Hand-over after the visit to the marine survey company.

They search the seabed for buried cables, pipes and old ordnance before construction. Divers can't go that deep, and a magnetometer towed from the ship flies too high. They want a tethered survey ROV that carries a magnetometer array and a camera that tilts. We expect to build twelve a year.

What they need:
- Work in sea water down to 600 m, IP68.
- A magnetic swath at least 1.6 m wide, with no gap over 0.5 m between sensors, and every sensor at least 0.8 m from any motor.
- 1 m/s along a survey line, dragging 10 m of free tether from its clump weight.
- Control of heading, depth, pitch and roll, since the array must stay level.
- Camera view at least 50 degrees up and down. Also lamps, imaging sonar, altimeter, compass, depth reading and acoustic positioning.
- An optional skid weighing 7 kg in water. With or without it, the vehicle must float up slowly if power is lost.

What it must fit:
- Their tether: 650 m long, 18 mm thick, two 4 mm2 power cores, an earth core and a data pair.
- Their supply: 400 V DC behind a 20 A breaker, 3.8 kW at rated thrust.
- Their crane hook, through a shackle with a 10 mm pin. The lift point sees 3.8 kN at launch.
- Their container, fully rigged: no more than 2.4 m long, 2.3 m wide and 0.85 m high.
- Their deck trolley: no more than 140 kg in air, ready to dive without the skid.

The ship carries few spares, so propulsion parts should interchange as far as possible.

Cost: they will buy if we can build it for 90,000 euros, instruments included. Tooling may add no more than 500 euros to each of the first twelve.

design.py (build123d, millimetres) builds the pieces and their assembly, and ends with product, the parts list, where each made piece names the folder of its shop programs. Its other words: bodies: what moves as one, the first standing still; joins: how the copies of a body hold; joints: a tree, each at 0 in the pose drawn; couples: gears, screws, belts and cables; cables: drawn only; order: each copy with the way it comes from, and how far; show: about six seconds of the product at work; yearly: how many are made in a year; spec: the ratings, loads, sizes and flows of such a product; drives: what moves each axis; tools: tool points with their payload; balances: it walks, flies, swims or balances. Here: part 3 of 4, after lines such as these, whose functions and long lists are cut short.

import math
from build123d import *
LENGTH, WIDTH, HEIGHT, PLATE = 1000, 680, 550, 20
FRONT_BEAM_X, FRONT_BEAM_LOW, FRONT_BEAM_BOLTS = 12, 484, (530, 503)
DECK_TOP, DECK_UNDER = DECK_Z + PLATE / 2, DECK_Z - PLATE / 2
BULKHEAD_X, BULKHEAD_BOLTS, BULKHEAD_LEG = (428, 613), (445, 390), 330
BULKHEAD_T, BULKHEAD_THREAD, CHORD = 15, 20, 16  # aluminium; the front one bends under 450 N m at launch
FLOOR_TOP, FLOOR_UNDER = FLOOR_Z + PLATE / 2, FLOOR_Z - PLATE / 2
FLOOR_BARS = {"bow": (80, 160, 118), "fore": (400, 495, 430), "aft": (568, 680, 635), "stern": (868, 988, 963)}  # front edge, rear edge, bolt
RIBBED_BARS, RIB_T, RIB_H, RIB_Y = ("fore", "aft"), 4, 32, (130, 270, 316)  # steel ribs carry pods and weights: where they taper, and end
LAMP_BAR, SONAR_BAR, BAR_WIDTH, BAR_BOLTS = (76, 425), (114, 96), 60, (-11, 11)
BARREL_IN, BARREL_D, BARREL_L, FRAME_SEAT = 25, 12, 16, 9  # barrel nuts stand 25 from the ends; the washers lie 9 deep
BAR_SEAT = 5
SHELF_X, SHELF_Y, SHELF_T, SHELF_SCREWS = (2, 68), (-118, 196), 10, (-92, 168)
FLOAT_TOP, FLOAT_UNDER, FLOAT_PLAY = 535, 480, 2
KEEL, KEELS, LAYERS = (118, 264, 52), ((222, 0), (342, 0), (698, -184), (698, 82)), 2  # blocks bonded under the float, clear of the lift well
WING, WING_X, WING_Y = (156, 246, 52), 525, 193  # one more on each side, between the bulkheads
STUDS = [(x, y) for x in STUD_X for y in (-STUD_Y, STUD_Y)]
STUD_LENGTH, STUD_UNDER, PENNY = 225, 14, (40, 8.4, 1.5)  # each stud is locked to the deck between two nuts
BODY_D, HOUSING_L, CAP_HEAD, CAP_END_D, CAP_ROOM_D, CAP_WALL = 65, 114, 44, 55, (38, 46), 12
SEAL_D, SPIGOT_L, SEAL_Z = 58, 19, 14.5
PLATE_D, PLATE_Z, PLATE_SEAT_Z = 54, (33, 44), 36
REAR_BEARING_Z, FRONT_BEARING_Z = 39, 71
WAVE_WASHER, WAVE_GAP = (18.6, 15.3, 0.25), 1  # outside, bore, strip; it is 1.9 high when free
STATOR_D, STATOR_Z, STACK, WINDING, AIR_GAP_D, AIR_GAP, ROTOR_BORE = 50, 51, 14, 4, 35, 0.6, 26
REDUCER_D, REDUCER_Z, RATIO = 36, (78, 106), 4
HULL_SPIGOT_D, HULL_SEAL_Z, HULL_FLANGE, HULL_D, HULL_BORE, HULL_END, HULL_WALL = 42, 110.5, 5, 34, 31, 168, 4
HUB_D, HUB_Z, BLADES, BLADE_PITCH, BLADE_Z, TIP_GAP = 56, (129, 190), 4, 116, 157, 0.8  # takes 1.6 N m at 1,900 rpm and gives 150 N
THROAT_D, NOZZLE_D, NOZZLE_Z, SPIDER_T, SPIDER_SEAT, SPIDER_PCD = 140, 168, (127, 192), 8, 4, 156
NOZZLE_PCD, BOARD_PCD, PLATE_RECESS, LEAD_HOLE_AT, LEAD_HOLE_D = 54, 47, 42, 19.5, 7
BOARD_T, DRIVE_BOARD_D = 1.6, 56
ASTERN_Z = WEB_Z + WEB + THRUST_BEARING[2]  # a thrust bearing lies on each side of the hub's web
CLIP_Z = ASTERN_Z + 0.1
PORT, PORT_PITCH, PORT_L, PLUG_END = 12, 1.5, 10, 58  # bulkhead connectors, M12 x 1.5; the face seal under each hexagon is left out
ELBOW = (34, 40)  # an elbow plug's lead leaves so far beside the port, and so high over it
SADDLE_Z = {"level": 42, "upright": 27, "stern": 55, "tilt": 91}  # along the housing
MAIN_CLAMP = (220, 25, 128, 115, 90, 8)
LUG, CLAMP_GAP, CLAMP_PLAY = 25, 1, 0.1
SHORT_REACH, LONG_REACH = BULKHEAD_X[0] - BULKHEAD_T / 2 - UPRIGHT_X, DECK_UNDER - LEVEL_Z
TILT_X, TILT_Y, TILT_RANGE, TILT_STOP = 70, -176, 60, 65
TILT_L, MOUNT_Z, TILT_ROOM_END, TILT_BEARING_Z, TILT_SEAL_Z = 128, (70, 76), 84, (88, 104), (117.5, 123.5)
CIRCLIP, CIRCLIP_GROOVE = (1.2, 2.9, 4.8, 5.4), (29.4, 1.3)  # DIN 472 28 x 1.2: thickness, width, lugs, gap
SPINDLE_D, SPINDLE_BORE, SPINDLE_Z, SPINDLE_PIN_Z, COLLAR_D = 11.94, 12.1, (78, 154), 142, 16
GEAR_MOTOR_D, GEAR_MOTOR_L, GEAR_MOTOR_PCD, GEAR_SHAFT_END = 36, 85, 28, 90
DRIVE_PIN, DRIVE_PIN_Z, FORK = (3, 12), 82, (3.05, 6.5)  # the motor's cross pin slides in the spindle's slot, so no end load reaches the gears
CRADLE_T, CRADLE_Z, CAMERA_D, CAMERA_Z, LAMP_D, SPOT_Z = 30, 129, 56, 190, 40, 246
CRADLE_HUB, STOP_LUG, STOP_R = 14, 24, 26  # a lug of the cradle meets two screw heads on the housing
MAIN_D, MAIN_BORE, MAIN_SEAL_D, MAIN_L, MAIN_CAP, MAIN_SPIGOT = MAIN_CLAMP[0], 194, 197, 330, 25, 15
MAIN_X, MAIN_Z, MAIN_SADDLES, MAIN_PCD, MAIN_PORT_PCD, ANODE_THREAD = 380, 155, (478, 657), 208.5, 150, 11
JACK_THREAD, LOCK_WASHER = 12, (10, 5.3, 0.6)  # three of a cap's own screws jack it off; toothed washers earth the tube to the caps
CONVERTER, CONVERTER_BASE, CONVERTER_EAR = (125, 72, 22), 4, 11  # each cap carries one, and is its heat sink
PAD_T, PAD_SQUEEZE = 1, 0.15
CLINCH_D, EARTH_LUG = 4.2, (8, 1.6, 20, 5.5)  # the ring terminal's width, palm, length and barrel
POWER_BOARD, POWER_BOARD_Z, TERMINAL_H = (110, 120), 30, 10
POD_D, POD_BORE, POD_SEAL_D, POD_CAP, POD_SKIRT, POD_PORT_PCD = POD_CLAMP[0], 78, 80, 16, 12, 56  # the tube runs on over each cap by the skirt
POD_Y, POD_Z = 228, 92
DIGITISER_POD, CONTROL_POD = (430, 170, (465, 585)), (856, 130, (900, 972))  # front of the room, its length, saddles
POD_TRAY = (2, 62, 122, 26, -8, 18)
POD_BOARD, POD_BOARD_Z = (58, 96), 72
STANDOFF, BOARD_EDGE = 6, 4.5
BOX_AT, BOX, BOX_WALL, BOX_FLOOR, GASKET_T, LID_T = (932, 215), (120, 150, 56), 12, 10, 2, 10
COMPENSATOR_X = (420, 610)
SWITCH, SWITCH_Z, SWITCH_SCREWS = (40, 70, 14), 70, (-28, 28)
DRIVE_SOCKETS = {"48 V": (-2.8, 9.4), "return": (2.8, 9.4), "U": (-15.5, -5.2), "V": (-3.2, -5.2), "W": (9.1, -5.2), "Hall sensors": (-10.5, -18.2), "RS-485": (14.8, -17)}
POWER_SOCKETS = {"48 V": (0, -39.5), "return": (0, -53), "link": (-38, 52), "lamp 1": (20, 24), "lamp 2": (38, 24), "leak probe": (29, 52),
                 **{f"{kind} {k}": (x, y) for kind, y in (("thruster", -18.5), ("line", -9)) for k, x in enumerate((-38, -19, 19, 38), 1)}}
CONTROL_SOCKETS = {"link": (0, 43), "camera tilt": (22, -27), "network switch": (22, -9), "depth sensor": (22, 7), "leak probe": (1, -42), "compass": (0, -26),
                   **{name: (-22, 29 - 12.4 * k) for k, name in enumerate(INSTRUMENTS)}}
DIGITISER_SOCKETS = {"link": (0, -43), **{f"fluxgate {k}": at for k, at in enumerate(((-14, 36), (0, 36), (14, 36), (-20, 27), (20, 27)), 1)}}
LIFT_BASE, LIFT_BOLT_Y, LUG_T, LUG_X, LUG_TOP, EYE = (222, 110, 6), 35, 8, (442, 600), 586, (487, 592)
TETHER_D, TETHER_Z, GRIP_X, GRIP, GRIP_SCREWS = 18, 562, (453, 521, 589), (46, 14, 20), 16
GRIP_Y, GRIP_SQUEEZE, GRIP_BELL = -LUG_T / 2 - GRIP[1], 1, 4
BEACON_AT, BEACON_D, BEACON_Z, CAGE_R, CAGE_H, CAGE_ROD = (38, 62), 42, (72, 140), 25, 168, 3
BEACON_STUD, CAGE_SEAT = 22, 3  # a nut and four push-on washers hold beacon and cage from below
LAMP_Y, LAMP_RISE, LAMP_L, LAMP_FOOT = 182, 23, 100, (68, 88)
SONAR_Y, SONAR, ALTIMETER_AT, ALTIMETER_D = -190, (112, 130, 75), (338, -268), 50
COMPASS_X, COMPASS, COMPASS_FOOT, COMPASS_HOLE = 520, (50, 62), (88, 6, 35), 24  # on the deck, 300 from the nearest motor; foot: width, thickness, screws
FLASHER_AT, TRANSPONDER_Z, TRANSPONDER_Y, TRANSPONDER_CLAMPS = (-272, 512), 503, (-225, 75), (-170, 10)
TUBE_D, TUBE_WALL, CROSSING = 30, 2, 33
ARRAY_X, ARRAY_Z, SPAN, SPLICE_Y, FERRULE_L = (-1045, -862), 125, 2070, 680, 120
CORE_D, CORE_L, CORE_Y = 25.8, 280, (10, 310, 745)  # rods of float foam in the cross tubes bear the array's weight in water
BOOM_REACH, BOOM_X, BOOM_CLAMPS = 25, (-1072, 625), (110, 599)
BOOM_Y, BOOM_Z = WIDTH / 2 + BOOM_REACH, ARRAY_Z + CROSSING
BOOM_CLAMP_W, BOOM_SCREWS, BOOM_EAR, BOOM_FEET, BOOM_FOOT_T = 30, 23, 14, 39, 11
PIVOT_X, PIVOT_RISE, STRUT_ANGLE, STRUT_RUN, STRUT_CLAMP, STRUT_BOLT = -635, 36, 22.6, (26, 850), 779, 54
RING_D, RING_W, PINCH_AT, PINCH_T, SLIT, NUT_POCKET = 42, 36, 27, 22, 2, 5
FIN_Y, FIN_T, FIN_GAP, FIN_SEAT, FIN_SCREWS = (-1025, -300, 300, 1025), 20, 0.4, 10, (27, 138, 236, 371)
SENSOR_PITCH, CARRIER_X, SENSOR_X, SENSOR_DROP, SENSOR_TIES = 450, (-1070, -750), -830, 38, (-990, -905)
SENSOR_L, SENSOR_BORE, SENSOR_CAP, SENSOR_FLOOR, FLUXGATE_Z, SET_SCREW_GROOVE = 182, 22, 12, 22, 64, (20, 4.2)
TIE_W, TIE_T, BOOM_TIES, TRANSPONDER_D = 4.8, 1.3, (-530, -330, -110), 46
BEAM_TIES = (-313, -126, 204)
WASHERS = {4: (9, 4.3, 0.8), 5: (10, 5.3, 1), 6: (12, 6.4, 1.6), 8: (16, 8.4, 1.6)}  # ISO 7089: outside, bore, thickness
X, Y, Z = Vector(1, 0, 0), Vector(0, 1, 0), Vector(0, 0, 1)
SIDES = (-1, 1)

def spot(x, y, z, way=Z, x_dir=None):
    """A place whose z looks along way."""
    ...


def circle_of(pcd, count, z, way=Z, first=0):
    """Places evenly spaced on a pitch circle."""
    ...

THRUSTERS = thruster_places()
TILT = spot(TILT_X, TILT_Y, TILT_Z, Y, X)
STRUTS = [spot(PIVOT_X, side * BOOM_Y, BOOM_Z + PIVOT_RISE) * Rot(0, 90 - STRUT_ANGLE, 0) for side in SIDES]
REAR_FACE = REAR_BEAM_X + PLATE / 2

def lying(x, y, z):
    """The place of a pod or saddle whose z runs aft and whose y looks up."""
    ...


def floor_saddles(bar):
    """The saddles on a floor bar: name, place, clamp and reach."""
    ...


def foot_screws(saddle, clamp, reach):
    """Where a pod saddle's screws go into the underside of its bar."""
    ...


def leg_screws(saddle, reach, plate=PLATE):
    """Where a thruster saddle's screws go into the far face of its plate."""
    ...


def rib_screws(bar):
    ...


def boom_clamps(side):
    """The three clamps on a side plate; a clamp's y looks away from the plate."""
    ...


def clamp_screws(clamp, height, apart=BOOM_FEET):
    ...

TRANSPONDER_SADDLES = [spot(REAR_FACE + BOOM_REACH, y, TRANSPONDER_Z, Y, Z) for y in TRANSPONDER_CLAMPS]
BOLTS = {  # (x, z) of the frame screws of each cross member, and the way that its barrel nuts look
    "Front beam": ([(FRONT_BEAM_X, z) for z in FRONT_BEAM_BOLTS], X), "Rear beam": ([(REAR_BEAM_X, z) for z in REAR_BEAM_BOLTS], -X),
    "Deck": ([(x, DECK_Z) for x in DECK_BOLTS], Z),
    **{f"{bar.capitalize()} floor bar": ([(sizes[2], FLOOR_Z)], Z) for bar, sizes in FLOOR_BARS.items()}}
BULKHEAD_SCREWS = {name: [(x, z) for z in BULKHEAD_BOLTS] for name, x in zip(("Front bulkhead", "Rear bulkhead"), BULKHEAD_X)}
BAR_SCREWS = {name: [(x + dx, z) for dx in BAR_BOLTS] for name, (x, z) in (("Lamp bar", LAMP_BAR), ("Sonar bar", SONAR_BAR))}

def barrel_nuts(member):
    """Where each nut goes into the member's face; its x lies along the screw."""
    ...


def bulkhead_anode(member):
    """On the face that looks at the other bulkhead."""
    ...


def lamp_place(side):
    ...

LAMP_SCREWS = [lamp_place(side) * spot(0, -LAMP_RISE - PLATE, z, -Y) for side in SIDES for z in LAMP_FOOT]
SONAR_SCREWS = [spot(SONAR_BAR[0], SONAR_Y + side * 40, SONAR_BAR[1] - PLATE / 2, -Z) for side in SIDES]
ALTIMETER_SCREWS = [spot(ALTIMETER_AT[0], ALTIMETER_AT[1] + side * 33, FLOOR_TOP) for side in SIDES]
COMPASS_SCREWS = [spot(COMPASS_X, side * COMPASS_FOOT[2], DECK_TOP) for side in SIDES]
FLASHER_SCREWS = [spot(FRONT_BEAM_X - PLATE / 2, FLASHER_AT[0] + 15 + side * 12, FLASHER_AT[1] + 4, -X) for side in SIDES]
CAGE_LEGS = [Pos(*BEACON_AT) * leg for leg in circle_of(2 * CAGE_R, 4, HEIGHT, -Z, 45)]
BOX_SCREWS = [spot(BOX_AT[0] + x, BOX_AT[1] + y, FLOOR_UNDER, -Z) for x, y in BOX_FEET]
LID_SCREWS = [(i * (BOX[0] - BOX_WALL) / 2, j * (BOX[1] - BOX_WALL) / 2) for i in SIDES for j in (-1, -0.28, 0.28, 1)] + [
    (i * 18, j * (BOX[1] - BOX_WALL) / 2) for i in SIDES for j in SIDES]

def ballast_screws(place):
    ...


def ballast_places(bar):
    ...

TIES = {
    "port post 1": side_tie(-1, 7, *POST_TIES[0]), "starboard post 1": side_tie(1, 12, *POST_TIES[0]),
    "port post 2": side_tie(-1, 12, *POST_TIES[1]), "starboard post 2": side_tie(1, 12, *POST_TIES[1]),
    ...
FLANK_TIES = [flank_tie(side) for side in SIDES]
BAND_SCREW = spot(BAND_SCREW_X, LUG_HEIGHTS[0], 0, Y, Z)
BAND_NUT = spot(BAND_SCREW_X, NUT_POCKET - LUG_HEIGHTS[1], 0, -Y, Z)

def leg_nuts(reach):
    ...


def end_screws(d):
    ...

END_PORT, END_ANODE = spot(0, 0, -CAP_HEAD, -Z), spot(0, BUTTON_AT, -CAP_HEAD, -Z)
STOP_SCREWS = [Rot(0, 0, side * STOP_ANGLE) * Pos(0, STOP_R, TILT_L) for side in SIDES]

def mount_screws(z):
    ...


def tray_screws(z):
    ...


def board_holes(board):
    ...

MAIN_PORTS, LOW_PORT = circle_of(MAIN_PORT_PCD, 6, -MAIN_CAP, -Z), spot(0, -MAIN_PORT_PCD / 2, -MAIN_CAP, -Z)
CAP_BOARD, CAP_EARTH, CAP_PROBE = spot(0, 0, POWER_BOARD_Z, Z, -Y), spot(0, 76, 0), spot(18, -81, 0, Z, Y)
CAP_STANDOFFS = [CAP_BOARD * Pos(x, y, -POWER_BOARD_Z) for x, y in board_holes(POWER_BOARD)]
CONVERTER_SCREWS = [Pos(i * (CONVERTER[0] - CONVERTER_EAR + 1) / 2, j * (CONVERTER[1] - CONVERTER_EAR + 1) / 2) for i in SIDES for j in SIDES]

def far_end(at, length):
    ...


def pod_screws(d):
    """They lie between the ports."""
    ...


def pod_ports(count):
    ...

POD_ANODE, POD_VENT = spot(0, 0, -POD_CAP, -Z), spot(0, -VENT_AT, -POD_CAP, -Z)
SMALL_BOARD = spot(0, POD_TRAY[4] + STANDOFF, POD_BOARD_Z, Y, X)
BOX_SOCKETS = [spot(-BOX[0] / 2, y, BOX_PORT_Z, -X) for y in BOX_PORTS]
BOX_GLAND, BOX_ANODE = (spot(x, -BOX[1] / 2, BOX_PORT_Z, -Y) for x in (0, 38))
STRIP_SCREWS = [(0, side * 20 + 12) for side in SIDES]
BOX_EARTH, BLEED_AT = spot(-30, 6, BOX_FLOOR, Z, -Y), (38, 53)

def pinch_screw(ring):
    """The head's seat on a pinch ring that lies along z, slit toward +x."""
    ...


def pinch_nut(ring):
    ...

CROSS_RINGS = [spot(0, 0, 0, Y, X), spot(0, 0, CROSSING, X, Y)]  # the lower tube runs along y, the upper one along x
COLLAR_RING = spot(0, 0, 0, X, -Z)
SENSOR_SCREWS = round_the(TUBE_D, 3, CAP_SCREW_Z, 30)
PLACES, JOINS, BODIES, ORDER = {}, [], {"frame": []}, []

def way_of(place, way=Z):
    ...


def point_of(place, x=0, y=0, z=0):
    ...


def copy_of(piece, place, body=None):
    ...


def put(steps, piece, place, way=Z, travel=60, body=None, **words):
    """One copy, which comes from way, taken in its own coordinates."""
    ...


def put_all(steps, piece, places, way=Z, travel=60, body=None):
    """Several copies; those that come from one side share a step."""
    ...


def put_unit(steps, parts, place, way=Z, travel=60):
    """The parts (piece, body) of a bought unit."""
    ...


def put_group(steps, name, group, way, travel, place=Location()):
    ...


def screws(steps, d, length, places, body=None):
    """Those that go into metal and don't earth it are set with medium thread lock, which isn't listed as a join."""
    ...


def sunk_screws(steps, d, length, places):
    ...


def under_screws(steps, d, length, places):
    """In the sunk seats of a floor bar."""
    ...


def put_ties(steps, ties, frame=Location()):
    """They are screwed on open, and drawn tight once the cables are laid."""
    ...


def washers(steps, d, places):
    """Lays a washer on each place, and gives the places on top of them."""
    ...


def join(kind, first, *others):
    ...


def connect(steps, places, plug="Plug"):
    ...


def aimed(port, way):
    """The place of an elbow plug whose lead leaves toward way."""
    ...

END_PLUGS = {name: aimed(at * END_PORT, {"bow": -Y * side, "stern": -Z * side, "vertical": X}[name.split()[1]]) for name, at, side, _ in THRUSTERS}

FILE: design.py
END_PLUGS["tilt"] = aimed(TILT * END_PORT, -Z)


def put_end_cap(steps, name, place):
    """The leads are joined while the cap lies beside the housing, and coil up in it as it slides home."""
    cap = []
    put(cap, "End cap", place)
    put(cap, "O-ring 54.5x2", place * Pos(0, 0, SEAL_Z), travel=15)
    put(cap, "Bulkhead connector", END_PLUGS[name], travel=20)
    put(cap, "Button anode", place * END_ANODE, travel=10)
    put_group(steps, f"{name} cap", cap, -Z, 60, place)
    sunk_screws(steps, 3, 8, [place * screw for screw in end_screws(BODY_D)])


def thruster(name, at, hand):
    """Builds a thruster on the bench; gives its steps and its housing."""
    steps, rotor, hull, duct, hub, ring, motor, screw = [], [], [], [], [], [], f"{name} rotor", f"{name} propeller"
    housing = put(steps, "Thruster housing", at)
    stator = put(steps, "Motor stator", at, -Z, 80)
    shaft = put(rotor, "Motor shaft", at, body=motor)
    magnets = put(rotor, "Motor rotor", at, body=motor)
    for z, way in ((FRONT_BEARING_Z, Z), (REAR_BEARING_Z, -Z)):
        join("press", shaft, put_unit(rotor, [("Motor bearing inner ring", motor), ("Motor bearing outer ring", None)], at * Pos(0, 0, z), way, 25)[0])
    put_group(steps, motor, rotor, -Z, 100, at)
    put(steps, "Wave washer", at * Pos(0, 0, REAR_BEARING_Z - WAVE_GAP), -Z)
    plate = put(steps, "Bearing plate", at, -Z)
    join("glue", plate, put(steps, "Lead bush", at * Pos(0, LEAD_HOLE_AT, PLATE_Z[0]), -Z, 20))
    board = at * spot(0, 0, PLATE_Z[0], -Z, X)
    put(steps, "Drive board", board)
    screws(steps, 3, 6, [board * hole for hole in circle_of(BOARD_PCD, 2, BOARD_T)])
    put_end_cap(steps, name, at)
    case, pinion, carrier = put_unit(steps, [("Reducer case", None), ("Reducer sun pinion", motor), ("Reducer planet carrier", screw)], at)
    inner = put(steps, "Inner magnet rotor", at, body=screw)  # one body with the propeller, though only the magnets tie them and slip at 2.5 N m
    put(hull, "Rotor hull", at)
    put(hull, "O-ring 38.5x2", at * Pos(0, 0, HULL_SEAL_Z), -Z, 15)
    put_group(steps, f"{name} hull", hull, Z, 70, at)
    put(duct, "Nozzle", at)
    put(duct, "Nozzle spider", at, -Z)
    screws(duct, 4, 20, [at * hole for hole in circle_of(SPIDER_PCD, 4, NOZZLE_Z[0] - SPIDER_T, -Z)])
    put_group(steps, f"{name} duct", duct, Z, 90, at)
    screws(steps, 4, 20, [at * hole for hole in circle_of(NOZZLE_PCD, 4, NOZZLE_Z[0] - SPIDER_SEAT, first=45)])
    thrust_bearing = [("Thrust bearing shaft washer", None), ("Thrust bearing housing washer", screw)]
    put_unit(steps, thrust_bearing, at * Pos(0, 0, HULL_END))  # both lie loose on the pin, and come off with the E-clip
    propeller = put(hub, "Right propeller" if hand > 0 else "Left propeller", at, body=screw)
    outer = put(ring, "Outer magnet rotor", at, body=screw)
    sleeve = put(ring, "Bearing sleeve", at, body=screw)
    put_group(hub, f"{name} magnet ring", ring, -Z, 60, at)
    put_group(steps, screw, hub, Z, 80, at)
    put_unit(steps, thrust_bearing, at * spot(0, 0, ASTERN_Z, -Z), -Z, 25)
    put(steps, "E-clip", at * Pos(0, 0, CLIP_Z + 0.05), path=[way_of(at, -10 * X), way_of(at, 30 * Z)])
    join("glue", housing, stator, case)
    join("glue", shaft, magnets, pinion)
    join("glue", carrier, inner)
    join("glue", propeller, outer)
    join("press", housing, plate)
    join("press", outer, sleeve)
    axis = {"type": "hinge", "on": "frame", "at": point_of(at, z=BLADE_Z), "axis": way_of(at)}
    JOINTS.extend([{"name": screw, "moves": screw, **axis}, {"name": motor, "moves": motor, **axis, "at": point_of(at, z=STATOR_Z + STACK / 2)}])
    COUPLES.append({"follows": motor, "drive": screw, "ratio": RATIO, "between": [pinion, carrier], "unit": True})
    DRIVES.append({"joint": screw, "by": [stator, magnets], "rated": 1.6, "peak": 2.5, "speed": 11400})
    return steps, housing


def put_saddle(steps, piece, place, clamp, reach):
    name = put(steps, piece, place, Y)
    under_screws(steps, clamp[5], 30, foot_screws(place, clamp, reach))
    return name


def put_strap(steps, piece, place, clamp, saddle_copy, work):
    join("clamp", work, saddle_copy, put(steps, piece, place, Y, clamp[0]))
    screws(steps, 6, 40, [place * spot(side * clamp[2], LUG, 0, Y) for side in SIDES])


def mount(steps, name, at, kind, unit, plate=PLATE):
    """Slides a saddle over the cap of a thruster or the tilt unit, pinches it, and screws both to their plate."""
    piece, reach = ("Long thruster saddle", LONG_REACH) if kind in ("level", "stern") else ("Short thruster saddle", SHORT_REACH)
    place, (bench, housing) = at * Pos(0, 0, SADDLE_Z[kind]), unit
    join("clamp", housing, put(bench, piece, place, -Z, SADDLE_Z[kind] + 110))
    put(bench, "Nut M5", place * BAND_NUT, travel=reach)
    screws(bench, 5, 25, washers(bench, 5, [place * BAND_SCREW]))
    for nut in leg_nuts(reach):
        put(bench, "Nut M8", place * nut, path=[way_of(place, 10 * Y), way_of(place, -180 * Z)])
    put(bench, "Elbow plug", END_PLUGS[name], travel=25)
    put_group(steps, f"{name} unit", bench, Y, 150 if kind == "tilt" else 250, at)
    screws(steps, 8, 45, washers(steps, 8, leg_screws(place, reach, plate)))


def mount_thrusters(steps, kind, plate=PLATE):
    for name, at, hand, mounting in THRUSTERS:
        if mounting == kind:
            mount(steps, name, at, kind, thruster(name, at, hand), plate)


def member(name):
    steps = []
    put(steps, name, Location())
    if name in BOLTS:
        put_all(steps, "Barrel nut", [mouth * Pos(0, 0, -PLATE / 2) for mouth in barrel_nuts(name)], travel=25)
    if name in BULKHEAD_SCREWS:
        put(steps, "Anode", bulkhead_anode(name), travel=20)
    put_ties(steps, [tie for tie in TIES.values() if tie[0] == name])
    return steps


def put_tray(steps, end):
    """A tray with its standoffs pressed in from below, screwed to the front cap."""
    bench, length = [], POD_TRAY[0] + STANDOFF
    places = [end * SMALL_BOARD * Pos(x, y, -length) for x, y in board_holes(POD_BOARD)]
    join("press", put(bench, "Pod tray", end), *put_all(bench, f"Standoff M3x{length}", places, -Z, 15))
    put_group(steps, f"pod tray {len(PLACES['Pod tray'])}", bench, Z, 60, end)
    screws(steps, 4, 10, [end * screw for screw in tray_screws(POD_TRAY[0])])


def put_earth(steps, place, count):
    """Ring terminals that look opposite ways, under one screw."""
    for k in range(count):
        put(steps, "Earth lug", place * Pos(0, 0, k * EARTH_LUG[1]) * Rot(0, 0, 180 * k), travel=15)
    screws(steps, 4, 8, washers(steps, 4, [place * Pos(0, 0, count * EARTH_LUG[1])]))


def put_board(steps, piece, size, place):
    put(steps, piece, place, travel=40)
    screws(steps, 3, 6, [place * Pos(x, y, BOARD_T) for x, y in board_holes(size)])


MAIN_POD = lying(MAIN_X, 0, MAIN_Z)
MAIN_ENDS = FRONT_CAP, REAR_CAP = MAIN_POD, far_end(MAIN_POD, MAIN_L)
SMALL_PODS = {"Digitiser": (lying(DIGITISER_POD[0], -POD_Y, POD_Z), DIGITISER_POD[1]), "Control": (lying(CONTROL_POD[0], -POD_Y, POD_Z), CONTROL_POD[1])}
CONTROL_ELBOWS = [aimed(far_end(*SMALL_PODS["Control"]) * port, way) for port, way in zip(pod_ports(5), (Y + Z * 0.4, Y, Y, Z - Y * 0.3))]

CONTROL_PROBE = spot(0, POD_TRAY[4] - POD_TRAY[0] - SWITCH[2], SWITCH_Z + 15, -Y, X)
ON_PAD, VENT_PORT = Pos(0, 0, PAD_T - PAD_SQUEEZE), 2


def main_pod():
    """Each cap is wired and tried on the bench with its converter and board; only a coiled umbilical runs from one to the other."""
    steps = []
    shell = put(steps, "Main pod tube", MAIN_POD)
    for rear, end in enumerate(MAIN_ENDS):
        cap, places = [], [end * port for port in MAIN_PORTS]
        lid = put(cap, "Main pod cap", end)
        put(cap, "O-ring 192x3", end * Pos(0, 0, 8), travel=15)
        if rear:
            put(cap, "Vent plug", places.pop(VENT_PORT), travel=20)
        for piece in ("Power inlet", "Power socket plug") if rear else ("Relief valve",):
            put(cap, piece, end * LOW_PORT, travel=25)
        connect(cap, places)
        put(cap, "Anode", end * spot(0, 0, -MAIN_CAP, -Z), travel=20)
        put_earth(cap, end * CAP_EARTH, 1 + rear)
        join("glue", lid, put(cap, "Leak probe", end * CAP_PROBE, travel=20))
        put(cap, "Converter pad", end)
        put(cap, "Converter", end * ON_PAD)
        screws(cap, 4, 12, [end * ON_PAD * screw * Pos(0, 0, CONVERTER_BASE) for screw in CONVERTER_SCREWS])
        put_all(cap, "Hexagon standoff", [end * hole for hole in CAP_STANDOFFS], travel=10)
        put_board(cap, "Power board", POWER_BOARD, end * CAP_BOARD)
        put_group(steps, f"main pod cap {rear + 1}", cap, -Z, 85, end)
        seats = [end * hole for hole in circle_of(MAIN_PCD, 6, -MAIN_CAP, -Z, 30)]
        put_all(steps, "Toothed washer", seats, travel=15)
        screws(steps, 5, 35, [seat * Pos(0, 0, LOCK_WASHER[2]) for seat in seats])
    return steps, shell


def small_pod(name):
    """The rear cap goes in first; its long leads hang out at the front, where they are plugged before the tray slides in."""
    steps, (at, length) = [], SMALL_PODS[name]
    shell = put(steps, f"{name} pod tube", at)
    for rear, end in ((True, far_end(at, length)), (False, at)):
        cap, count = [], 1 if rear and name == "Digitiser" else 5
        put(cap, "Five-port cap" if count == 5 else "One-port cap", end)
        put(cap, "O-ring 76.5x2", end * Pos(0, 0, SEAL_Z), travel=15)
        places = [end * port for port in pod_ports(count)]
        if rear and name == "Control":
            put(cap, "Depth sensor", places[-1], travel=20)
            connect(cap, CONTROL_ELBOWS, "Elbow plug")
        else:
            connect(cap, places, "Red plug" if name == "Control" else "Plug")
        put(cap, "Vent screw", end * POD_VENT, travel=15)
        put(cap, "Button anode", end * POD_ANODE, travel=10)
        if not rear:
            put_tray(cap, end)
            if name == "Control":
                switch = put(cap, "Network switch", end * spot(0, POD_TRAY[4] - POD_TRAY[0], SWITCH_Z, -Y, X), travel=40)
                join("glue", switch, put(cap, "Leak probe", end * CONTROL_PROBE, travel=10))
                screws(cap, 3, 6, [end * spot(0, POD_TRAY[4], SWITCH_Z + dz, Y) for dz in SWITCH_SCREWS])
            put_board(cap, f"{name} board", POD_BOARD, end * SMALL_BOARD)
        put_group(steps, f"{name.lower()} pod {'rear' if rear else 'front'} cap", cap, -Z, length + POD_SKIRT, end)
        sunk_screws(steps, 4, 10, [end * screw for screw in pod_screws(POD_D)])
    return steps, shell


BOX_PLACE = Pos(*BOX_AT, FLOOR_TOP)


def junction_box():
    """It is filled through its hose and bled at the lid; the oil is left out."""
    steps = []
    put(steps, "Junction box", BOX_PLACE)
    put(steps, "Terminal strip", BOX_PLACE * Pos(0, 12, BOX_FLOOR))
    screws(steps, 3, 12, [BOX_PLACE * Pos(x, y, BOX_FLOOR + 7) for x, y in STRIP_SCREWS])
    put_earth(steps, BOX_PLACE * BOX_EARTH, 2)
    for piece in ("Power outlet", "Power pin plug"):  # the live side has the sockets
        put(steps, piece, BOX_PLACE * BOX_SOCKETS[0], travel=25)
    connect(steps, [BOX_PLACE * BOX_SOCKETS[2]])
    put(steps, "Button anode", BOX_PLACE * BOX_ANODE, travel=10)
    put(steps, "Hose fitting", BOX_PLACE * BOX_SOCKETS[1], travel=20)
    put(steps, "Tether gland", BOX_PLACE * BOX_GLAND, travel=20)
    put(steps, "Box gasket", BOX_PLACE * Pos(0, 0, BOX[2]))
    lid = BOX_PLACE * Pos(0, 0, BOX[2] + GASKET_T - 0.3)  # squeezes the gasket
    put(steps, "Box lid", lid)
    screws(steps, 4, 20, washers(steps, 4, [lid * Pos(x, y, LID_T) for x, y in LID_SCREWS]))
    put(steps, "Bleed washer", lid * Pos(*BLEED_AT, LID_T), travel=15)
    screws(steps, 4, 10, [lid * Pos(*BLEED_AT, LID_T + WASHERS[4][2])])
    return steps


def tilt_unit():
    steps, bearings, drive, cradle, body = [], [], [], [], "camera tilt"
    housing = put(steps, "Tilt housing", TILT)
    for z in TILT_SEAL_Z:
        put(steps, "O-ring 12x2", TILT * Pos(0, 0, z), travel=15)
    spindle = put(bearings, "Tilt spindle", TILT, body=body)
    for z, way in zip(TILT_BEARING_Z, (-Z, Z)):
        join("press", spindle, put_unit(bearings, [("Tilt bearing inner ring", body), ("Tilt bearing outer ring", None)], TILT * Pos(0, 0, z), way)[0])
    put_group(steps, "tilt spindle", bearings, -Z, 160, TILT)
    put(steps, "Bore circlip", TILT * Pos(0, 0, TILT_BEARING_Z[0] - CIRCLIP[0]), -Z, 100)
    motor, shaft = put_unit(drive, [("Tilt gear motor", None), ("Tilt gear motor shaft", body)], TILT)
    put(drive, "Motor mount", TILT)
    screws(drive, 3, 12, [TILT * hole for hole in circle_of(GEAR_MOTOR_PCD, 2, MOUNT_Z[1], first=90)])
    join("press", shaft, put(drive, "Drive pin", TILT * spot(-DRIVE_PIN[1] / 2, 0, DRIVE_PIN_Z, X), travel=20, body=body))
    put_group(steps, "tilt drive", drive, -Z, 150, TILT)
    put_all(steps, "Screw M3x12", [TILT * screw for screw in mount_screws(MOUNT_Z[0])], travel=120)
    put_end_cap(steps, "tilt", TILT)
    screws(steps, 5, 12, [TILT * screw for screw in STOP_SCREWS])
    put(cradle, "Camera cradle", TILT, body=body)
    for piece, z, d in (("Camera", CAMERA_Z, CAMERA_D), ("Spot lamp", SPOT_Z, LAMP_D)):
        put_unit(cradle, [(piece, body), (f"{piece} window", body)], TILT * spot(-LAMP_L / 2, 0, z, X), -Z, LAMP_L)
        put(cradle, "Set screw M4x8", TILT * spot(0, -d / 2 - 8, z, -Y), travel=20, body=body)
    put_group(steps, "cradle", cradle, Z, 40, TILT)
    screws(steps, 5, 25, [TILT * spot(0, -CRADLE_HUB, SPINDLE_PIN_Z, -Y)], body)
    JOINTS.append({"name": body, "type": "hinge", "on": "frame", "moves": body, "at": point_of(TILT, z=TILT_L), "axis": way_of(TILT), "range": [-TILT_RANGE, TILT_RANGE]})
    DRIVES.append({"joint": body, "by": [motor, shaft], "rated": 3, "peak": 6, "speed": 30})
    return steps, housing


def build_floor():
    seats = []
    for bar in FLOOR_BARS:
        steps = member(f"{bar.capitalize()} floor bar")
        seats += [(place, clamp, put_saddle(steps, piece, place, clamp, reach)) for piece, place, clamp, reach in floor_saddles(bar)]
        for _, place, clamp, _ in floor_saddles(bar):
            put_ties(steps, FLANK_TIES * (clamp is MAIN_CLAMP), place)
        for weight in ballast_places(bar):
            put(steps, "Ballast", weight)
            under_screws(steps, 6, 25, ballast_screws(weight * Pos(0, 0, -PLATE)))
        if bar in RIBBED_BARS:
            put(steps, "Floor rib", spot(FLOOR_BARS[bar][1], 0, FLOOR_UNDER, X, Y), travel=20)
            screws(steps, 6, 25, washers(steps, 6, [screw * Pos(0, 0, RIB_T) for screw in rib_screws(bar)]))
        if bar == "fore":
            put(steps, "Altimeter", Pos(*ALTIMETER_AT, FLOOR_TOP))
            screws(steps, 5, 25, [screw * Pos(0, 0, 8) for screw in ALTIMETER_SCREWS])
        if bar == "stern":
            put_group(steps, "junction box", junction_box(), Z, 100)
            under_screws(steps, 5, 20, BOX_SCREWS)
        put_member(f"{bar.capitalize()} floor bar", steps, -Y, 100)
    work = {}
    for name, (bench, shell) in (("main", main_pod()), ("digitiser", small_pod("Digitiser")), ("control", small_pod("Control"))):
        put_group(ORDER, f"{name} pod", bench, Z, HEIGHT)
        work[name] = shell
    work["oil"] = put(ORDER, "Compensator", lying(COMPENSATOR_X[0], POD_Y, POD_Z), Y, HEIGHT)
    for place, clamp, seat in seats:
        x, y, _ = place.position
        held = "main" if clamp is MAIN_CLAMP else "oil" if y > 0 else "control" if x > CONTROL_POD[0] else "digitiser"
        put_strap(ORDER, "Main pod strap" if held == "main" else "Pod strap", place, clamp, seat, work[held])


def frame_screws(name, side):
    if name in BAR_SCREWS:
        screws(ORDER, 5, 35, [spot(x, side * (WIDTH / 2 - BAR_SEAT), z, Y * side) for x, z in BAR_SCREWS[name]])
    else:
        length, bolts = (45, BOLTS[name][0]) if name in BOLTS else (30, BULKHEAD_SCREWS[name])
        screws(ORDER, 8, length, washers(ORDER, 8, [spot(x, side * (WIDTH / 2 - FRAME_SEAT), z, Y * side) for x, z in bolts]))


def put_member(name, steps, way=Z, travel=700):
    """Sets a cross member against the starboard plate and screws it on."""
    put_group(ORDER, name.lower(), steps, way, travel)
    frame_screws(name, 1)


def put_boom_saddles(steps, places):
    seats = put_all(steps, "Boom saddle", places, Y)
    screws(steps, 6, 30, [screw for place in places for screw in clamp_screws(place, BOOM_FOOT_T - BOOM_REACH)])
    return seats


def put_boom_clamps(steps, places, seats, work):
    for place, seat in zip(places, seats):
        join("clamp", work, seat, put(steps, "Boom strap", place, Y, 40))
        screws(steps, 6, 30, clamp_screws(place, BOOM_EAR, BOOM_SCREWS))


def build_body():
    ORDER.extend(member("Starboard side plate"))
    build_floor()
    steps = member("Sonar bar")
    put(steps, "Imaging sonar", Pos(SONAR_BAR[0], SONAR_Y, SONAR_BAR[1] + PLATE / 2))
    screws(steps, 5, 25, SONAR_SCREWS)
    put_member("Sonar bar", steps, -Y, 100)
    steps = member("Deck")
    put_all(steps, "Float stud", [spot(x, y, DECK_UNDER - STUD_UNDER + STUD_LENGTH) for x, y in STUDS], travel=40)
    for z, way, travel in ((DECK_TOP, Z, STUD_LENGTH), (DECK_UNDER, -Z, 20)):
        seats = [spot(x, y, z, way) for x, y in STUDS]
        put_all(steps, "Washer M8", seats, travel=travel)
        put_all(steps, "Nut M8", [seat * Pos(0, 0, WASHERS[8][2]) for seat in seats], travel=travel)
    put(steps, "Compass", Pos(COMPASS_X, 0, DECK_TOP), travel=30)
    screws(steps, 5, 20, [screw * Pos(0, 0, COMPASS_FOOT[1]) for screw in COMPASS_SCREWS])
    mount_thrusters(steps, "level")
    put_member("Deck", steps)
    steps = member("Front bulkhead")
    mount_thrusters(steps, "upright", BULKHEAD_T)
    put_member("Front bulkhead", steps)
    put_member("Rear bulkhead", member("Rear bulkhead"))
    steps = member("Rear beam")
    mount_thrusters(steps, "stern")
    axis = spot(REAR_FACE + BOOM_REACH, 0, TRANSPONDER_Z, Y, Z)
    seats = put_boom_saddles(steps, TRANSPONDER_SADDLES)
    transponder, _ = put_unit(steps, [("Transponder", None), ("Transponder head", None)], axis, Y)
    put_boom_clamps(steps, TRANSPONDER_SADDLES, seats, transponder)
    for y, turn in ((62, -92), (48, -70), (-30, -55), (-95, -35), (-200, -15)):
        JOINS.append([put(steps, "Transponder tie", axis * Pos(0, 0, y) * Rot(0, 0, turn), in_place="tied"), "Transponder head-1" if y > 40 else transponder, "tie"])
    put_member("Rear beam", steps)
    steps = member("Lamp bar")
    mount(steps, "tilt", TILT, "tilt", tilt_unit())
    for side in SIDES:
        put_unit(steps, [("Flood lamp", None), ("Flood lamp window", None)], lamp_place(side), Y)
    screws(steps, 5, 25, LAMP_SCREWS)
    put_member("Lamp bar", steps, -X, 250)
    steps = member("Front beam")
    put(steps, "Flasher", Pos(FRONT_BEAM_X + PLATE / 2, *FLASHER_AT), X)
    screws(steps, 5, 25, FLASHER_SCREWS)
    for y in BEAM_TIES:
        join("tie", put(steps, "Beam tie", spot(FRONT_BEAM_X, y, (HEIGHT + FRONT_BEAM_LOW) / 2, -Y, Z), in_place="tied"), "Front beam-1")
    put_member("Front beam", steps)
    put_group(ORDER, "port side plate", member("Port side plate"), -Y, 100)
    for name in [*BOLTS, *BULKHEAD_SCREWS, *BAR_SCREWS]:
        frame_screws(name, -1)


def build_top():
    lift, middle = [], sum(BULKHEAD_X) / 2
    base = put(lift, "Lift base", Pos(middle, 0, FLOAT_UNDER))
    lug = put(lift, "Lift lug", spot(0, LUG_T / 2, 0, -Y, X), Y)
    join("weld", base, lug)  # TIG fillets on both sides
    put_group(ORDER, "lift fitting", lift, Z, 150)
    screws(ORDER, 8, 30, [spot(x, side * LIFT_BOLT_Y, FLOAT_UNDER + LIFT_BASE[2]) for x in BULKHEAD_X for side in SIDES])
    put_all(ORDER, "Float post", [spot(x, y, DECK_TOP) for x, y in STUDS], travel=220)
    foam = []
    slab = put(foam, "Float", Location())
    stacks = [("Float keel", KEEL[2], LAYERS, Pos(x, y)) for x, y in KEELS]
    stacks += [("Float wing", WING[2], 1, Pos(WING_X, side * WING_Y, WING[2] * (side < 0)) * Rot(90 - 90 * side, 0, 0)) for side in SIDES]
    for piece, thick, layers, place in stacks:
        above = slab
        for layer in range(1, layers + 1):
            block = copy_of(piece, Pos(0, 0, FLOAT_UNDER - layer * thick) * place)
            foam.append({"put": [block], "from": [0, 0, -1], "travel": 60})
            join("glue", above, block)
            above = block
    put_group(ORDER, "float", foam, Z, 250)
    put_all(ORDER, "Float washer", [spot(x, y, FLOAT_TOP) for x, y in STUDS])
    put_all(ORDER, "Nut M8", [spot(x, y, FLOAT_TOP + PENNY[2]) for x, y in STUDS])
    grips = [spot(x, GRIP_Y, TETHER_Z, X, Z) for x in GRIP_X]  # their y looks away from the lug
    put_all(ORDER, "Tether grip", [grip * Rot(0, 0, 180) for grip in grips], -X)
    put_all(ORDER, "Tether grip", grips, X)
    screws(ORDER, 5, 35, [grip * spot(side * GRIP_SCREWS, GRIP[1], 0, Y) for grip in grips for side in SIDES])
    eye = Pos(EYE[0], 0, EYE[1]) * Rot(0, 18, 0)
    put(ORDER, "Shackle bow", eye)
    for y in (LUG_T / 2, LUG_T / 2 + 2):  # these centre the shackle on the lug
        put_all(ORDER, "Stop washer", [eye * spot(0, side * y, 0, Y * side, Z) for side in SIDES], X, 25)
    put(ORDER, "Shackle pin", eye * spot(0, 0, 0, Y))
    shelf_steps, top = [], Pos(*BEACON_AT, HEIGHT + SHELF_T)
    shelf = put(shelf_steps, "Beacon shelf", Location())
    put(shelf_steps, "Beacon", top)
    put_all(shelf_steps, "Nut M8", washers(shelf_steps, 8, [spot(*BEACON_AT, HEIGHT, -Z)]), travel=20)
    hoops = [put(shelf_steps, "Inner cage hoop", top * Rot(0, 0, 45), travel=200), put(shelf_steps, "Outer cage hoop", top * Rot(0, 0, -45), travel=200)]
    join("press", shelf, *hoops)
    for pair in zip(hoops * 2, put_all(shelf_steps, "Push-on washer", [leg * Pos(0, 0, -CAGE_SEAT) for leg in CAGE_LEGS], travel=10)):
        join("press", *pair)
    put_group(ORDER, "beacon", shelf_steps, Z, 100)
    screws(ORDER, 5, 25, [spot(FRONT_BEAM_X + 1, y, HEIGHT + SHELF_T) for y in SHELF_SCREWS])


def pinch(steps, rings):
    put_all(steps, "Nut M5", [pinch_nut(ring) for ring in rings], travel=5)
    screws(steps, 5, 25, washers(steps, 5, [pinch_screw(ring) for ring in rings]))


def cross_clamp(steps, name, place, way, travel):
    """A clamp with its screws left loose, slid on along way."""
    bench = []
    clamp = put(bench, "Cross clamp", place)
    pinch(bench, [place * ring for ring in CROSS_RINGS])
    put_group(steps, name, bench, way, travel)
    return clamp


def sensor_place(k):
    """Sensor k of -2 to 2; its z looks forward and its y up."""
    carrier_z = ARRAY_Z - (CROSSING if k else TUBE_D)
    return spot(SENSOR_X, k * SENSOR_PITCH, carrier_z - SENSOR_DROP, -X, -Y)


def put_sensor(steps, k, carrier):
    at, bench = sensor_place(k), []
    shell = put(bench, "Sensor tube", at)
    join("glue", shell, put(bench, "Fluxgate", at, -Z, SENSOR_L))
    cap = []
    put(cap, "Sensor cap", at)
    put(cap, "O-ring 19.5x1.5", at * Pos(0, 0, SEAL_Z), travel=15)
    connect(cap, [at * spot(0, 0, -SENSOR_CAP, -Z)], "Blue plug")
    put_group(bench, f"sensor cap {k + 3}", cap, -Z, 30, at)
    put_all(bench, "Set screw M4x5", [at * screw for screw in SENSOR_SCREWS], travel=10)
    ties = [at * Pos(0, 0, SENSOR_X - x) for x in SENSOR_TIES]
    join("glue", carrier, *put_all(steps, "Sensor spacer", ties, -Y))
    put_group(steps, f"sensor {k + 3}", bench, -Z, 80)
    for place in ties:
        join("tie", put(steps, "Sensor tie", place, in_place="tied"), shell, carrier)


def build_array():
    steps, tubes, boom_clamps_at = [], {}, {}
    for x in ARRAY_X:
        bench = []
        tubes[x, 0] = put(bench, "Middle cross tube", spot(x, -SPLICE_Y, ARRAY_Z, Y))
        for side in SIDES:
            *inner, outer = [spot(x, side * y, ARRAY_Z, Y * side) for y in CORE_Y]
            join("glue", tubes[x, 0], *[put(bench, "Tube core", place, travel=SPLICE_Y) for place in inner])
            ferrule = put(bench, "Ferrule", spot(x, side * (SPLICE_Y - FERRULE_L / 2), ARRAY_Z, Y * side), travel=FERRULE_L)
            tubes[x, side] = put(bench, "Outer cross tube", spot(x, side * SPLICE_Y, ARRAY_Z, Y * side), travel=FERRULE_L)
            join("glue", ferrule, tubes[x, 0], tubes[x, side])
            join("glue", tubes[x, side], put(bench, "Tube core", outer, travel=CORE_L + 20))
        for side in SIDES:
            boom_clamps_at[x, side] = cross_clamp(bench, f"boom clamp {x} {side}", Pos(x, side * BOOM_Y, ARRAY_Z) * Rot(0, 0, 90 - 90 * side), Y * side, SPAN / 2)
            join("clamp", boom_clamps_at[x, side], tubes[x, 0])
            for k in (side, 2 * side):
                tubes["clamp", x, k] = cross_clamp(bench, f"carrier clamp {x} {k}", Pos(x, k * SENSOR_PITCH, ARRAY_Z - CROSSING) * Rot(0, 0, -90), Y * side, SPAN / 2)
                join("clamp", tubes["clamp", x, k], tubes[x, k - side])
        put_group(steps, f"cross tube at {x}", bench, Z, 100)
    for k in (-2, -1, 1, 2, 0):
        place = spot(CARRIER_X[0], k * SENSOR_PITCH, ARRAY_Z - (CROSSING if k else TUBE_D), X)
        carrier = put(steps, "Sensor carrier" if k else "White carrier", place, travel=350)
        for x in ARRAY_X:
            if k:
                join("clamp", carrier, tubes["clamp", x, k])
            else:
                join("tie", put(steps, "Crossing tie", spot(x, 0, ARRAY_Z - TUBE_D, X + Y, Y - X), in_place="tied"), carrier, tubes[x, 0])
        put_sensor(steps, k, carrier)
    for y in FIN_Y:
        upper, lower = spot(ARRAY_X[0], y, ARRAY_Z, -Y, X), spot(ARRAY_X[0], y, ARRAY_Z, Y, X)
        for half in (put(steps, "Lower fin half", lower, Y), put(steps, "Upper fin half", upper, Y)):
            join("clamp", half, *[tubes[x, round(y / SPAN * 2)] for x in ARRAY_X])
        screws(steps, 5, 25, [upper * spot(x, FIN_SEAT, 0, Y) for x in FIN_SCREWS])
    return steps, boom_clamps_at


def build_booms():
    array, clamps = build_array()
    booms = {}
    for side in SIDES:
        seats = put_boom_saddles(ORDER, boom_clamps(side))
        booms[side] = put(ORDER, "Boom", spot(BOOM_X[0], side * BOOM_Y, BOOM_Z, X, Y), X * side)
        put_boom_clamps(ORDER, boom_clamps(side)[:2], seats[:2], booms[side])
        collar_steps, strut_steps, at, strut = [], [], Pos(PIVOT_X, side * BOOM_Y, BOOM_Z), STRUTS[side > 0]
        join("clamp", booms[side], put(collar_steps, "Strut collar", at), *[clamps[x, side] for x in ARRAY_X])
        pinch(collar_steps, [at * COLLAR_RING])
        put_group(ORDER, f"collar {side}", collar_steps, -X, 500)
        put(strut_steps, "Strut socket", strut)
        brace = put(strut_steps, "Strut", strut * Pos(0, 0, STRUT_RUN[0]))
        screws(strut_steps, 5, 55, washers(strut_steps, 5, [strut * spot(0, -RING_D / 2, STRUT_BOLT, -Y)]))
        put_all(strut_steps, "Nut M5", washers(strut_steps, 5, [strut * spot(0, RING_D / 2, STRUT_BOLT, Y)]), travel=20)
        put_group(ORDER, f"strut {side}", strut_steps, Z, 60, strut)
        screws(ORDER, 6, 40, washers(ORDER, 6, [strut * spot(0, -13, 0, -Y)]))
        put_all(ORDER, "Nut M6", washers(ORDER, 6, [strut * spot(0, 13, 0, Y)]), travel=20)
        put_boom_clamps(ORDER, boom_clamps(side)[2:], seats[2:], brace)
    put_group(ORDER, "array", array, -X, 450)
    for side in SIDES:
        for x in BOOM_TIES:
            join("tie", put(ORDER, "Boom tie", lying(x, side * BOOM_Y, BOOM_Z), in_place="tied"), booms[side])


JOINTS, COUPLES, DRIVES = [], [], []
build_body()
build_top()
build_booms()

# ---- Cables. A route runs from one place to another, each looking along the cable as it leaves; a place in between gives its line too.
def cable(d, finish, route, frame=Location(), tilting=0):
    """The first few points of a lead on the camera tilt move with it."""
    through, at = [], [stop.position if isinstance(stop, Location) else Vector(stop) for stop in route]
    for k, stop in enumerate(route):
        if k in (0, len(route) - 1):
            way = Plane(stop).z_dir * (-1 if k else 1)
        else:
            way = ((at[k] - at[k - 1]).normalized() + (at[k + 1] - at[k]).normalized()).normalized()
            if isinstance(stop, Location):
                way = Plane(stop).z_dir * math.copysign(1, Plane(stop).z_dir.dot(way))
        through.append(["camera tilt" if k < tilting else "frame", point_of(frame, *at[k]), way_of(frame, way)])
    return {"d": d, "finish": finish, "through": through}


def stops(path, count):
    return [spot(*path @ (k / count), path % (k / count)) for k in range(count + 1)]


def coil(d, z, turns, first=0):
    """A service loop about z, which lets a cap be drawn off with its leads joined."""
    return stops(Rot(0, 0, first) * Helix((z[1] - z[0]) / turns, z[1] - z[0], d / 2, (0, 0, z[0])), round(8 * turns))


def hoop(start, end, height):
    """Straight up from one place to that height, over in a half circle, and down to the other."""
    return [start, *stops(TangentArc(*[(place.position.X, place.position.Y, height) for place in (start, end)], tangent=Z), 4), end]


def plug(port):
    return port * Pos(0, 0, PLUG_END)


def elbow(place):
    return place * spot(ELBOW[0], 0, ELBOW[1], X)


def pins(port, x=0, y=0):
    """Where a connector's wires come out inside."""
    return port * spot(x, y, -PORT_L, -Z)


def socket(board, at):
    return board * spot(*at, BOARD_T)


def earth(screw, k=0):
    """The barrel of the first or second ring terminal under that screw."""
    width, palm, length, barrel = EARTH_LUG
    return screw * Rot(0, 0, 180 * k) * spot(length - width / 2, 0, k * palm + barrel / 2, X)


def sensor_plug(k):
    return plug(sensor_place(k) * spot(0, 0, -SENSOR_CAP, -Z))


def under_boom(side, across):
    """Through the ties that hold the leads under a boom."""
    return [spot(x, side * BOOM_Y + across, BOOM_Z - 19, X) for x in BOOM_TIES]


def tied(name, across=0, up=0):
    """Through a screw-eye tie, beside the middle of its bundle."""
    _, bundle, place = TIES[name]
    return place * spot(across, 0, bundle / 2 + TIE_T + up, Y)


def trunk(side, outward, up):
    """Through the two ties on that flank of the main pod."""
    _, bundle, place = FLANK_TIES[side > 0]
    return [Pos(0, side * outward, up) * lying(x, 0, MAIN_Z) * place * spot(0, 0, bundle / 2 + TIE_T, Y) for x in MAIN_SADDLES]


def pod_ends(length, rear):
    return pod_ports(5) + [far_end(Location(), length) * port for port in pod_ports(rear)]


YELLOW, BLUE, JACKET, RED, WHITE, GREEN = "#e6cf2a plastic", "#1b78c8 plastic", "black rubber", "red plastic", "white plastic", "green plastic"
CONTROL, DIGITISER = pod_ends(CONTROL_POD[1], 5), pod_ends(DIGITISER_POD[1], 1)
FRONT_PLUGS, REAR_PLUGS = ([plug(end * port) for port in MAIN_PORTS] for end in MAIN_ENDS)
CONTROL_PLUGS = [plug(SMALL_PODS["Control"][0] * port) for port in pod_ports(5)] + [elbow(place) for place in CONTROL_ELBOWS]
DIGITISER_PLUGS = [plug(SMALL_PODS["Digitiser"][0] * port) for port in DIGITISER]
END_LEADS = {name: elbow(place) for name, place in END_PLUGS.items()}
DRIVE_BOARD, AFT = spot(0, 0, PLATE_Z[0], -Z, X), far_end(Location(), MAIN_L)

# The tether comes up the port side, is gripped at the lift point, loops over the float and ends in the junction box.
FREE_TETHER = Spline((-458, -1432, 10), (-175, -1272, 10), (16, -1100, 10), (246, -803, 10), (380, -620, 35), (470, -500, 140), (535, -418, 300), (558, -405, 470),
                     (577, -382, 588), (605, -300, 629), (647, -192, 612), (676, -69, 576), (LUG_X[1], GRIP_Y, TETHER_Z), tangents=(X + Y / 2, -X),
                     tangent_scalars=(1, 1))
LOOPED_TETHER = Spline((LUG_X[0], GRIP_Y, TETHER_Z), (380, -28, 560), (292, -49, 550), (200, -44, 547), (126, -1, 549), (101, 73, 547), (113, 147, 549), (174, 200, 552),
                       (262, 207, 557), (364, 202, 558), (491, 200, 549), (628, 209, 547), (775, 245, 555), (897, 286, 571), (992, 262, 565), (1036, 200, 515),
                       (1046, 182, 400), (1054, 186, 260), (1063, 148, 151), (1063, 70, 122), (1032, 18, 97), (986, 10, 78), (944, 42, 63), (BOX_PLACE * BOX_GLAND * Pos(0, 0, 38)).position,
                       tangents=(-X, Y), tangent_scalars=(1, 1))
WRAP, WRAP_PITCH = (17, 1.4), 28  # the chafe guard's band
WRAPS = {"Side wrap": (FREE_TETHER, FREE_TETHER.length - 960, FREE_TETHER.length - 20), "Top wrap": (LOOPED_TETHER, 440, 1210)}


def along(path, step=50):
    return stops(path, round(path.length / step))


def spiral_wrap(path, start, end):
    """A band wound on the tether, between two lengths along it."""
    count, out, sections = round(8 * (end - start) / WRAP_PITCH), Y, []
    for k in range(count + 1):
        u = (start + (end - start) * k / count) / path.length
        ahead = path % u
        out = (out - ahead * out.dot(ahead)).normalized().rotate(Axis((0, 0, 0), ahead), 45)
        sections.append(Wire.make_rect(*WRAP, Plane(path @ u + out * (TETHER_D + WRAP[1]) / 2, x_dir=ahead, z_dir=ahead.cross(out))))
    with BuildPart() as wrap:
        add([Solid.make_loft(sections[k:k + 9]) for k in range(0, count, 8)])  # turn by turn
    return wrap.part


def make_side_wrap():
    return spiral_wrap(*WRAPS["Side wrap"])


def make_top_wrap():
    return spiral_wrap(*WRAPS["Top wrap"])


def arch(x, y, name):
    """From the stator through the bush, and over to the drive board."""
    start, end = spot(x, LEAD_HOLE_AT + y, PLATE_Z[0] - BOARD_T, -Z), socket(DRIVE_BOARD, DRIVE_SOCKETS[name])
    bow = TangentArc(start.position, end.position, tangent=-Z)
    return [spot(x, LEAD_HOLE_AT + y, STATOR_Z - WINDING, -Z), start, *[bow @ (k / 5) for k in range(1, 5)], end]


def outlet(port, name, height, x=0, y=0):
    """From a port of a main pod cap to a socket of that cap's board."""
    return hoop(pins(MAIN_PORTS[port], x, y), socket(CAP_BOARD, POWER_SOCKETS[name]), height)


def thruster_outlet(port, k, height, line_height, line_at):
    return [(5, BLUE, outlet(port, f"thruster {k}", height)), (2, WHITE, outlet(port, f"line {k}", line_height, *line_at))]


def converter_lead(side, name, height, bend):
    """Out of the converter's end, round the board's edge, and down onto a screw terminal."""
    start = ON_PAD * spot(-CONVERTER[0] / 2, side * 23, CONVERTER[2] / 2, -X)
    *turn, upright = stops(TangentArc(start.position, start.position + Vector(-bend, 0, bend), tangent=-X), 2)
    return turn + hoop(upright, socket(CAP_BOARD, POWER_SOCKETS[name]) * Pos(0, 0, TERMINAL_H), height)

THRUSTER_LEADS = [
    (2, RED, arch(-1.4, -1.4, "U")), (2, YELLOW, arch(1.4, -1.4, "V")), (2, BLUE, arch(1.4, 1.4, "W")), (1.5, WHITE, arch(-1.4, 1.4, "Hall sensors")),
    (2.4, RED, [pins(END_PORT, 2, 0), (-4, -9, -21), (1, -13, -16), *coil(28, (-14, 2), 1.5, 300), (-14, 2, 9), (-6, -8, 20), socket(DRIVE_BOARD, DRIVE_SOCKETS["48 V"])]),
    (2.4, JACKET, [pins(END_PORT, -1, -2), (10, 1, -21), (11, 7, -16), *coil(28, (-14, 2), 1.5, 60), (3, -15, 10), socket(DRIVE_BOARD, DRIVE_SOCKETS["return"])]),
    (2, WHITE, [pins(END_PORT, -1, 2), (-1, 9, -20), (-10, 8, -15), *coil(28, (-14, 2), 1.5, 180), (13, 11, 11), socket(DRIVE_BOARD, DRIVE_SOCKETS["RS-485"])]),
]
TILT_LEAD = [pins(END_PORT, 2), (3, -4, -25), (11, -2, -25), *coil(28, (-27, -21), 0.75, 30), (11, -6, -20), spot(11, -3, MOUNT_Z[0] - GEAR_MOTOR_L, -Z)]
FLUXGATE_LEAD = [pins(spot(0, 0, -SENSOR_CAP, -Z)), (-2, -2, 16), (1, -7, 26), (6, -5, 31), *coil(16, (33, 50), 1.75), (6, -6, 52), (8, -2, 57), spot(7, 0, FLUXGATE_Z, -Z)]
CONVERTER_INPUT = ON_PAD * spot(0, -CONVERTER[1] / 2, CONVERTER[2] / 2, -Y)
CAP_LEADS = [  # on either cap of the main pod
    (6, RED, converter_lead(1, "48 V", 54, 21)), (6, JACKET, converter_lead(-1, "return", 46, 24)),
    (2, JACKET, hoop(CAP_PROBE * Pos(0, 0, 3), socket(CAP_BOARD, POWER_SOCKETS["leak probe"]), 42)),
    (3, WHITE, outlet(4, "lamp 2", 44)),
]
FRONT_LEADS = [
    *thruster_outlet(0, 1, 66, 76, (0, 3.8)), *thruster_outlet(1, 2, 48, 56, (0, 3.8)), *thruster_outlet(2, 3, 66, 76, (0, 3.8)), *thruster_outlet(3, 4, 60, 64, (0, 3.8)),
    (3, WHITE, outlet(5, "lamp 1", 46)),
]
REAR_LEADS = [
    *thruster_outlet(0, 2, 58, 54, (0, 3.8)), *thruster_outlet(3, 1, 60, 68, (0, -3.8)), *thruster_outlet(5, 3, 60, 46, (0, 3.8)),
    (3, WHITE, outlet(1, "link", 44)),
    (4, JACKET, [pins(LOW_PORT, 0, 3), (0, -67, 5), CONVERTER_INPUT]),
    (2.6, GREEN, [pins(LOW_PORT, -4.5, 0), (5, -75, 6), (30, -78, 22), (70, -50, 25), (86, 0, 25), (68, 55, 22), (38, 77, 10), earth(CAP_EARTH)]),
]
UMBILICAL = [  # 400 V, earth and the drive line, from the front cap to the rear one
    (4, JACKET, [CONVERTER_INPUT, (0, -62, 20), (2, -70, 60), (20, -72, 105), *coil(150, (125, 205), 1.75, 315), (-15, -76, 230), (0, -78, 290), pins(AFT * LOW_PORT, 0, -3)]),
    (2.6, GREEN, [earth(CAP_EARTH), (28, 78, 11), (20, 81, 60), (-20, 81, 110), *coil(168, (125, 205), 1.75, 135), (35, 78, 235), (31, 79, 312), earth(AFT * CAP_EARTH, 1)]),
    (3, WHITE, [socket(CAP_BOARD, POWER_SOCKETS["link"]), (50, 40, 70), (35, 54, 112), *coil(132, (125, 205), 1.25, 90), (-50, -36, 219), (-4, -41, 246),
                socket(AFT * CAP_BOARD, POWER_SOCKETS["line 4"])]),
]
SWITCH_PORTS = {(side, end): spot(side * 8, POD_TRAY[4] - 9, SWITCH_Z + end * SWITCH[1] / 2, Z * end) for side in SIDES for end in SIDES}
CONTROL_LEADS = [  # those of the rear cap are 200 long, and lie folded
    (2.4, WHITE, [pins(CONTROL[0]), (-8, 26, 22), (-19, 15, 41), socket(SMALL_BOARD, CONTROL_SOCKETS["camera"])]),
    (2.4, WHITE, [pins(CONTROL[1]), (-27, 14, 25), (-26, 20, 62), (-22, 12, 78), socket(SMALL_BOARD, CONTROL_SOCKETS["digitiser"])]),
    (2.4, WHITE, [pins(CONTROL[2]), (-21, -18, 8), (-21, 7, 17), (-14, 17, 45), (-20, 12, 64), socket(SMALL_BOARD, CONTROL_SOCKETS["altimeter"])]),
    (2.4, WHITE, [pins(CONTROL[2], 0, 3), (-17, -16, 5), (-13, 5, 11), (-8, 20, 38), (-6, 19, 60), (-4, 14, 82), (-1, 10, 94), socket(SMALL_BOARD, CONTROL_SOCKETS["compass"])]),
    (2.4, WHITE, [pins(CONTROL[3]), (19, -18, 8), (19, 8, 16), (-1, 15, 41), (-18, 11, 54), socket(SMALL_BOARD, CONTROL_SOCKETS["sonar"])]),
    (2.4, WHITE, [pins(CONTROL[4]), (28, 13, 30), (28, 17, 80), (23, 11, 96), socket(SMALL_BOARD, CONTROL_SOCKETS["camera tilt"])]),
    (2.4, WHITE, [pins(CONTROL[5]), (0, 31, 100), (0, 37, 66), (-8, 31, 55), (-16, 21, 61), (-14, 22, 95), (-3, 20, 99), (6, 19, 89), (2, 21, 45), (0, 12, 31),
                  socket(SMALL_BOARD, CONTROL_SOCKETS["link"])]),
    (2.4, WHITE, [pins(CONTROL[6]), (23, 22, 110), (23, 26, 33), (10, 29, 24), (-2, 28, 36), (-5, 26, 70), (-19, 14, 91), socket(SMALL_BOARD, CONTROL_SOCKETS["beacon"])]),
    (2.4, WHITE, [pins(CONTROL[7]), (18, -26, 112), (21, -29, 60), (8, -32, 49), (-5, -31, 61), (-4, -33, 111), (4, -23, 115), SWITCH_PORTS[1, 1]]),
    (2.4, WHITE, [pins(CONTROL[8]), (-26, -20, 112), (-31, -18, 50), (-34, -4, 36), (-33, 10, 50), (-30, 15, 88), (-24, 11, 102), socket(SMALL_BOARD, CONTROL_SOCKETS["transponder"])]),
    (2.4, WHITE, [pins(CONTROL[9]), (-22, 20, 112), (-18, 29, 30), (-6, 23, 13), (10, 22, 22), (20, 19, 48), (22, 11, 63), socket(SMALL_BOARD, CONTROL_SOCKETS["depth sensor"])]),
    (2.4, WHITE, [SWITCH_PORTS[-1, 1], (-6, -13, 122), (-1, 2, 126), (11, 19, 108), (20, 13, 84), socket(SMALL_BOARD, CONTROL_SOCKETS["network switch"])]),
    (1.6, JACKET, [CONTROL_PROBE * spot(0, 7, 1.5, Y), (6, -26, 104), (24, -21, 108), (34, -8, 108), (30, 11, 112), (14, 15, 116), (3, 9, 114),
                   socket(SMALL_BOARD, CONTROL_SOCKETS["leak probe"])]),
    (2, BLUE, [pins(CONTROL[0], 3), (-5, 26, 4), (-14, 16, 9), (-19, -8, 12), (-12, -16, 23), SWITCH_PORTS[-1, -1]]),
    (2, BLUE, [pins(CONTROL[3], 3), (10, -19, 22), SWITCH_PORTS[1, -1]]),
]
DIGITISER_LEADS = [
    (2.4, WHITE, [pins(DIGITISER[0]), (0, 14, 31), socket(SMALL_BOARD, DIGITISER_SOCKETS["fluxgate 2"])]),
    (2.4, WHITE, [pins(DIGITISER[1]), (-20, 12, 24), socket(SMALL_BOARD, DIGITISER_SOCKETS["fluxgate 1"])]),
    (2.4, WHITE, [pins(DIGITISER[4]), (20, 12, 24), socket(SMALL_BOARD, DIGITISER_SOCKETS["fluxgate 3"])]),
    (2.4, WHITE, [pins(DIGITISER[2]), (-17, -21, 2), (-17, -15, 9), (-17, 12, 15), (-18, 22, 30), (-20, 12, 44), socket(SMALL_BOARD, DIGITISER_SOCKETS["fluxgate 4"])]),
    (2.4, WHITE, [pins(DIGITISER[3]), (17, -21, 2), (17, -15, 9), (17, 12, 15), (18, 22, 30), (20, 12, 44), socket(SMALL_BOARD, DIGITISER_SOCKETS["fluxgate 5"])]),
    (2.4, WHITE, [socket(SMALL_BOARD, DIGITISER_SOCKETS["link"]), (-1, 19, 120), *coil(50, (130, 150), 1.75, 135), (4, 26, 160), pins(DIGITISER[5])]),
]
STRIP_TOP = BOX_FLOOR + 15.5
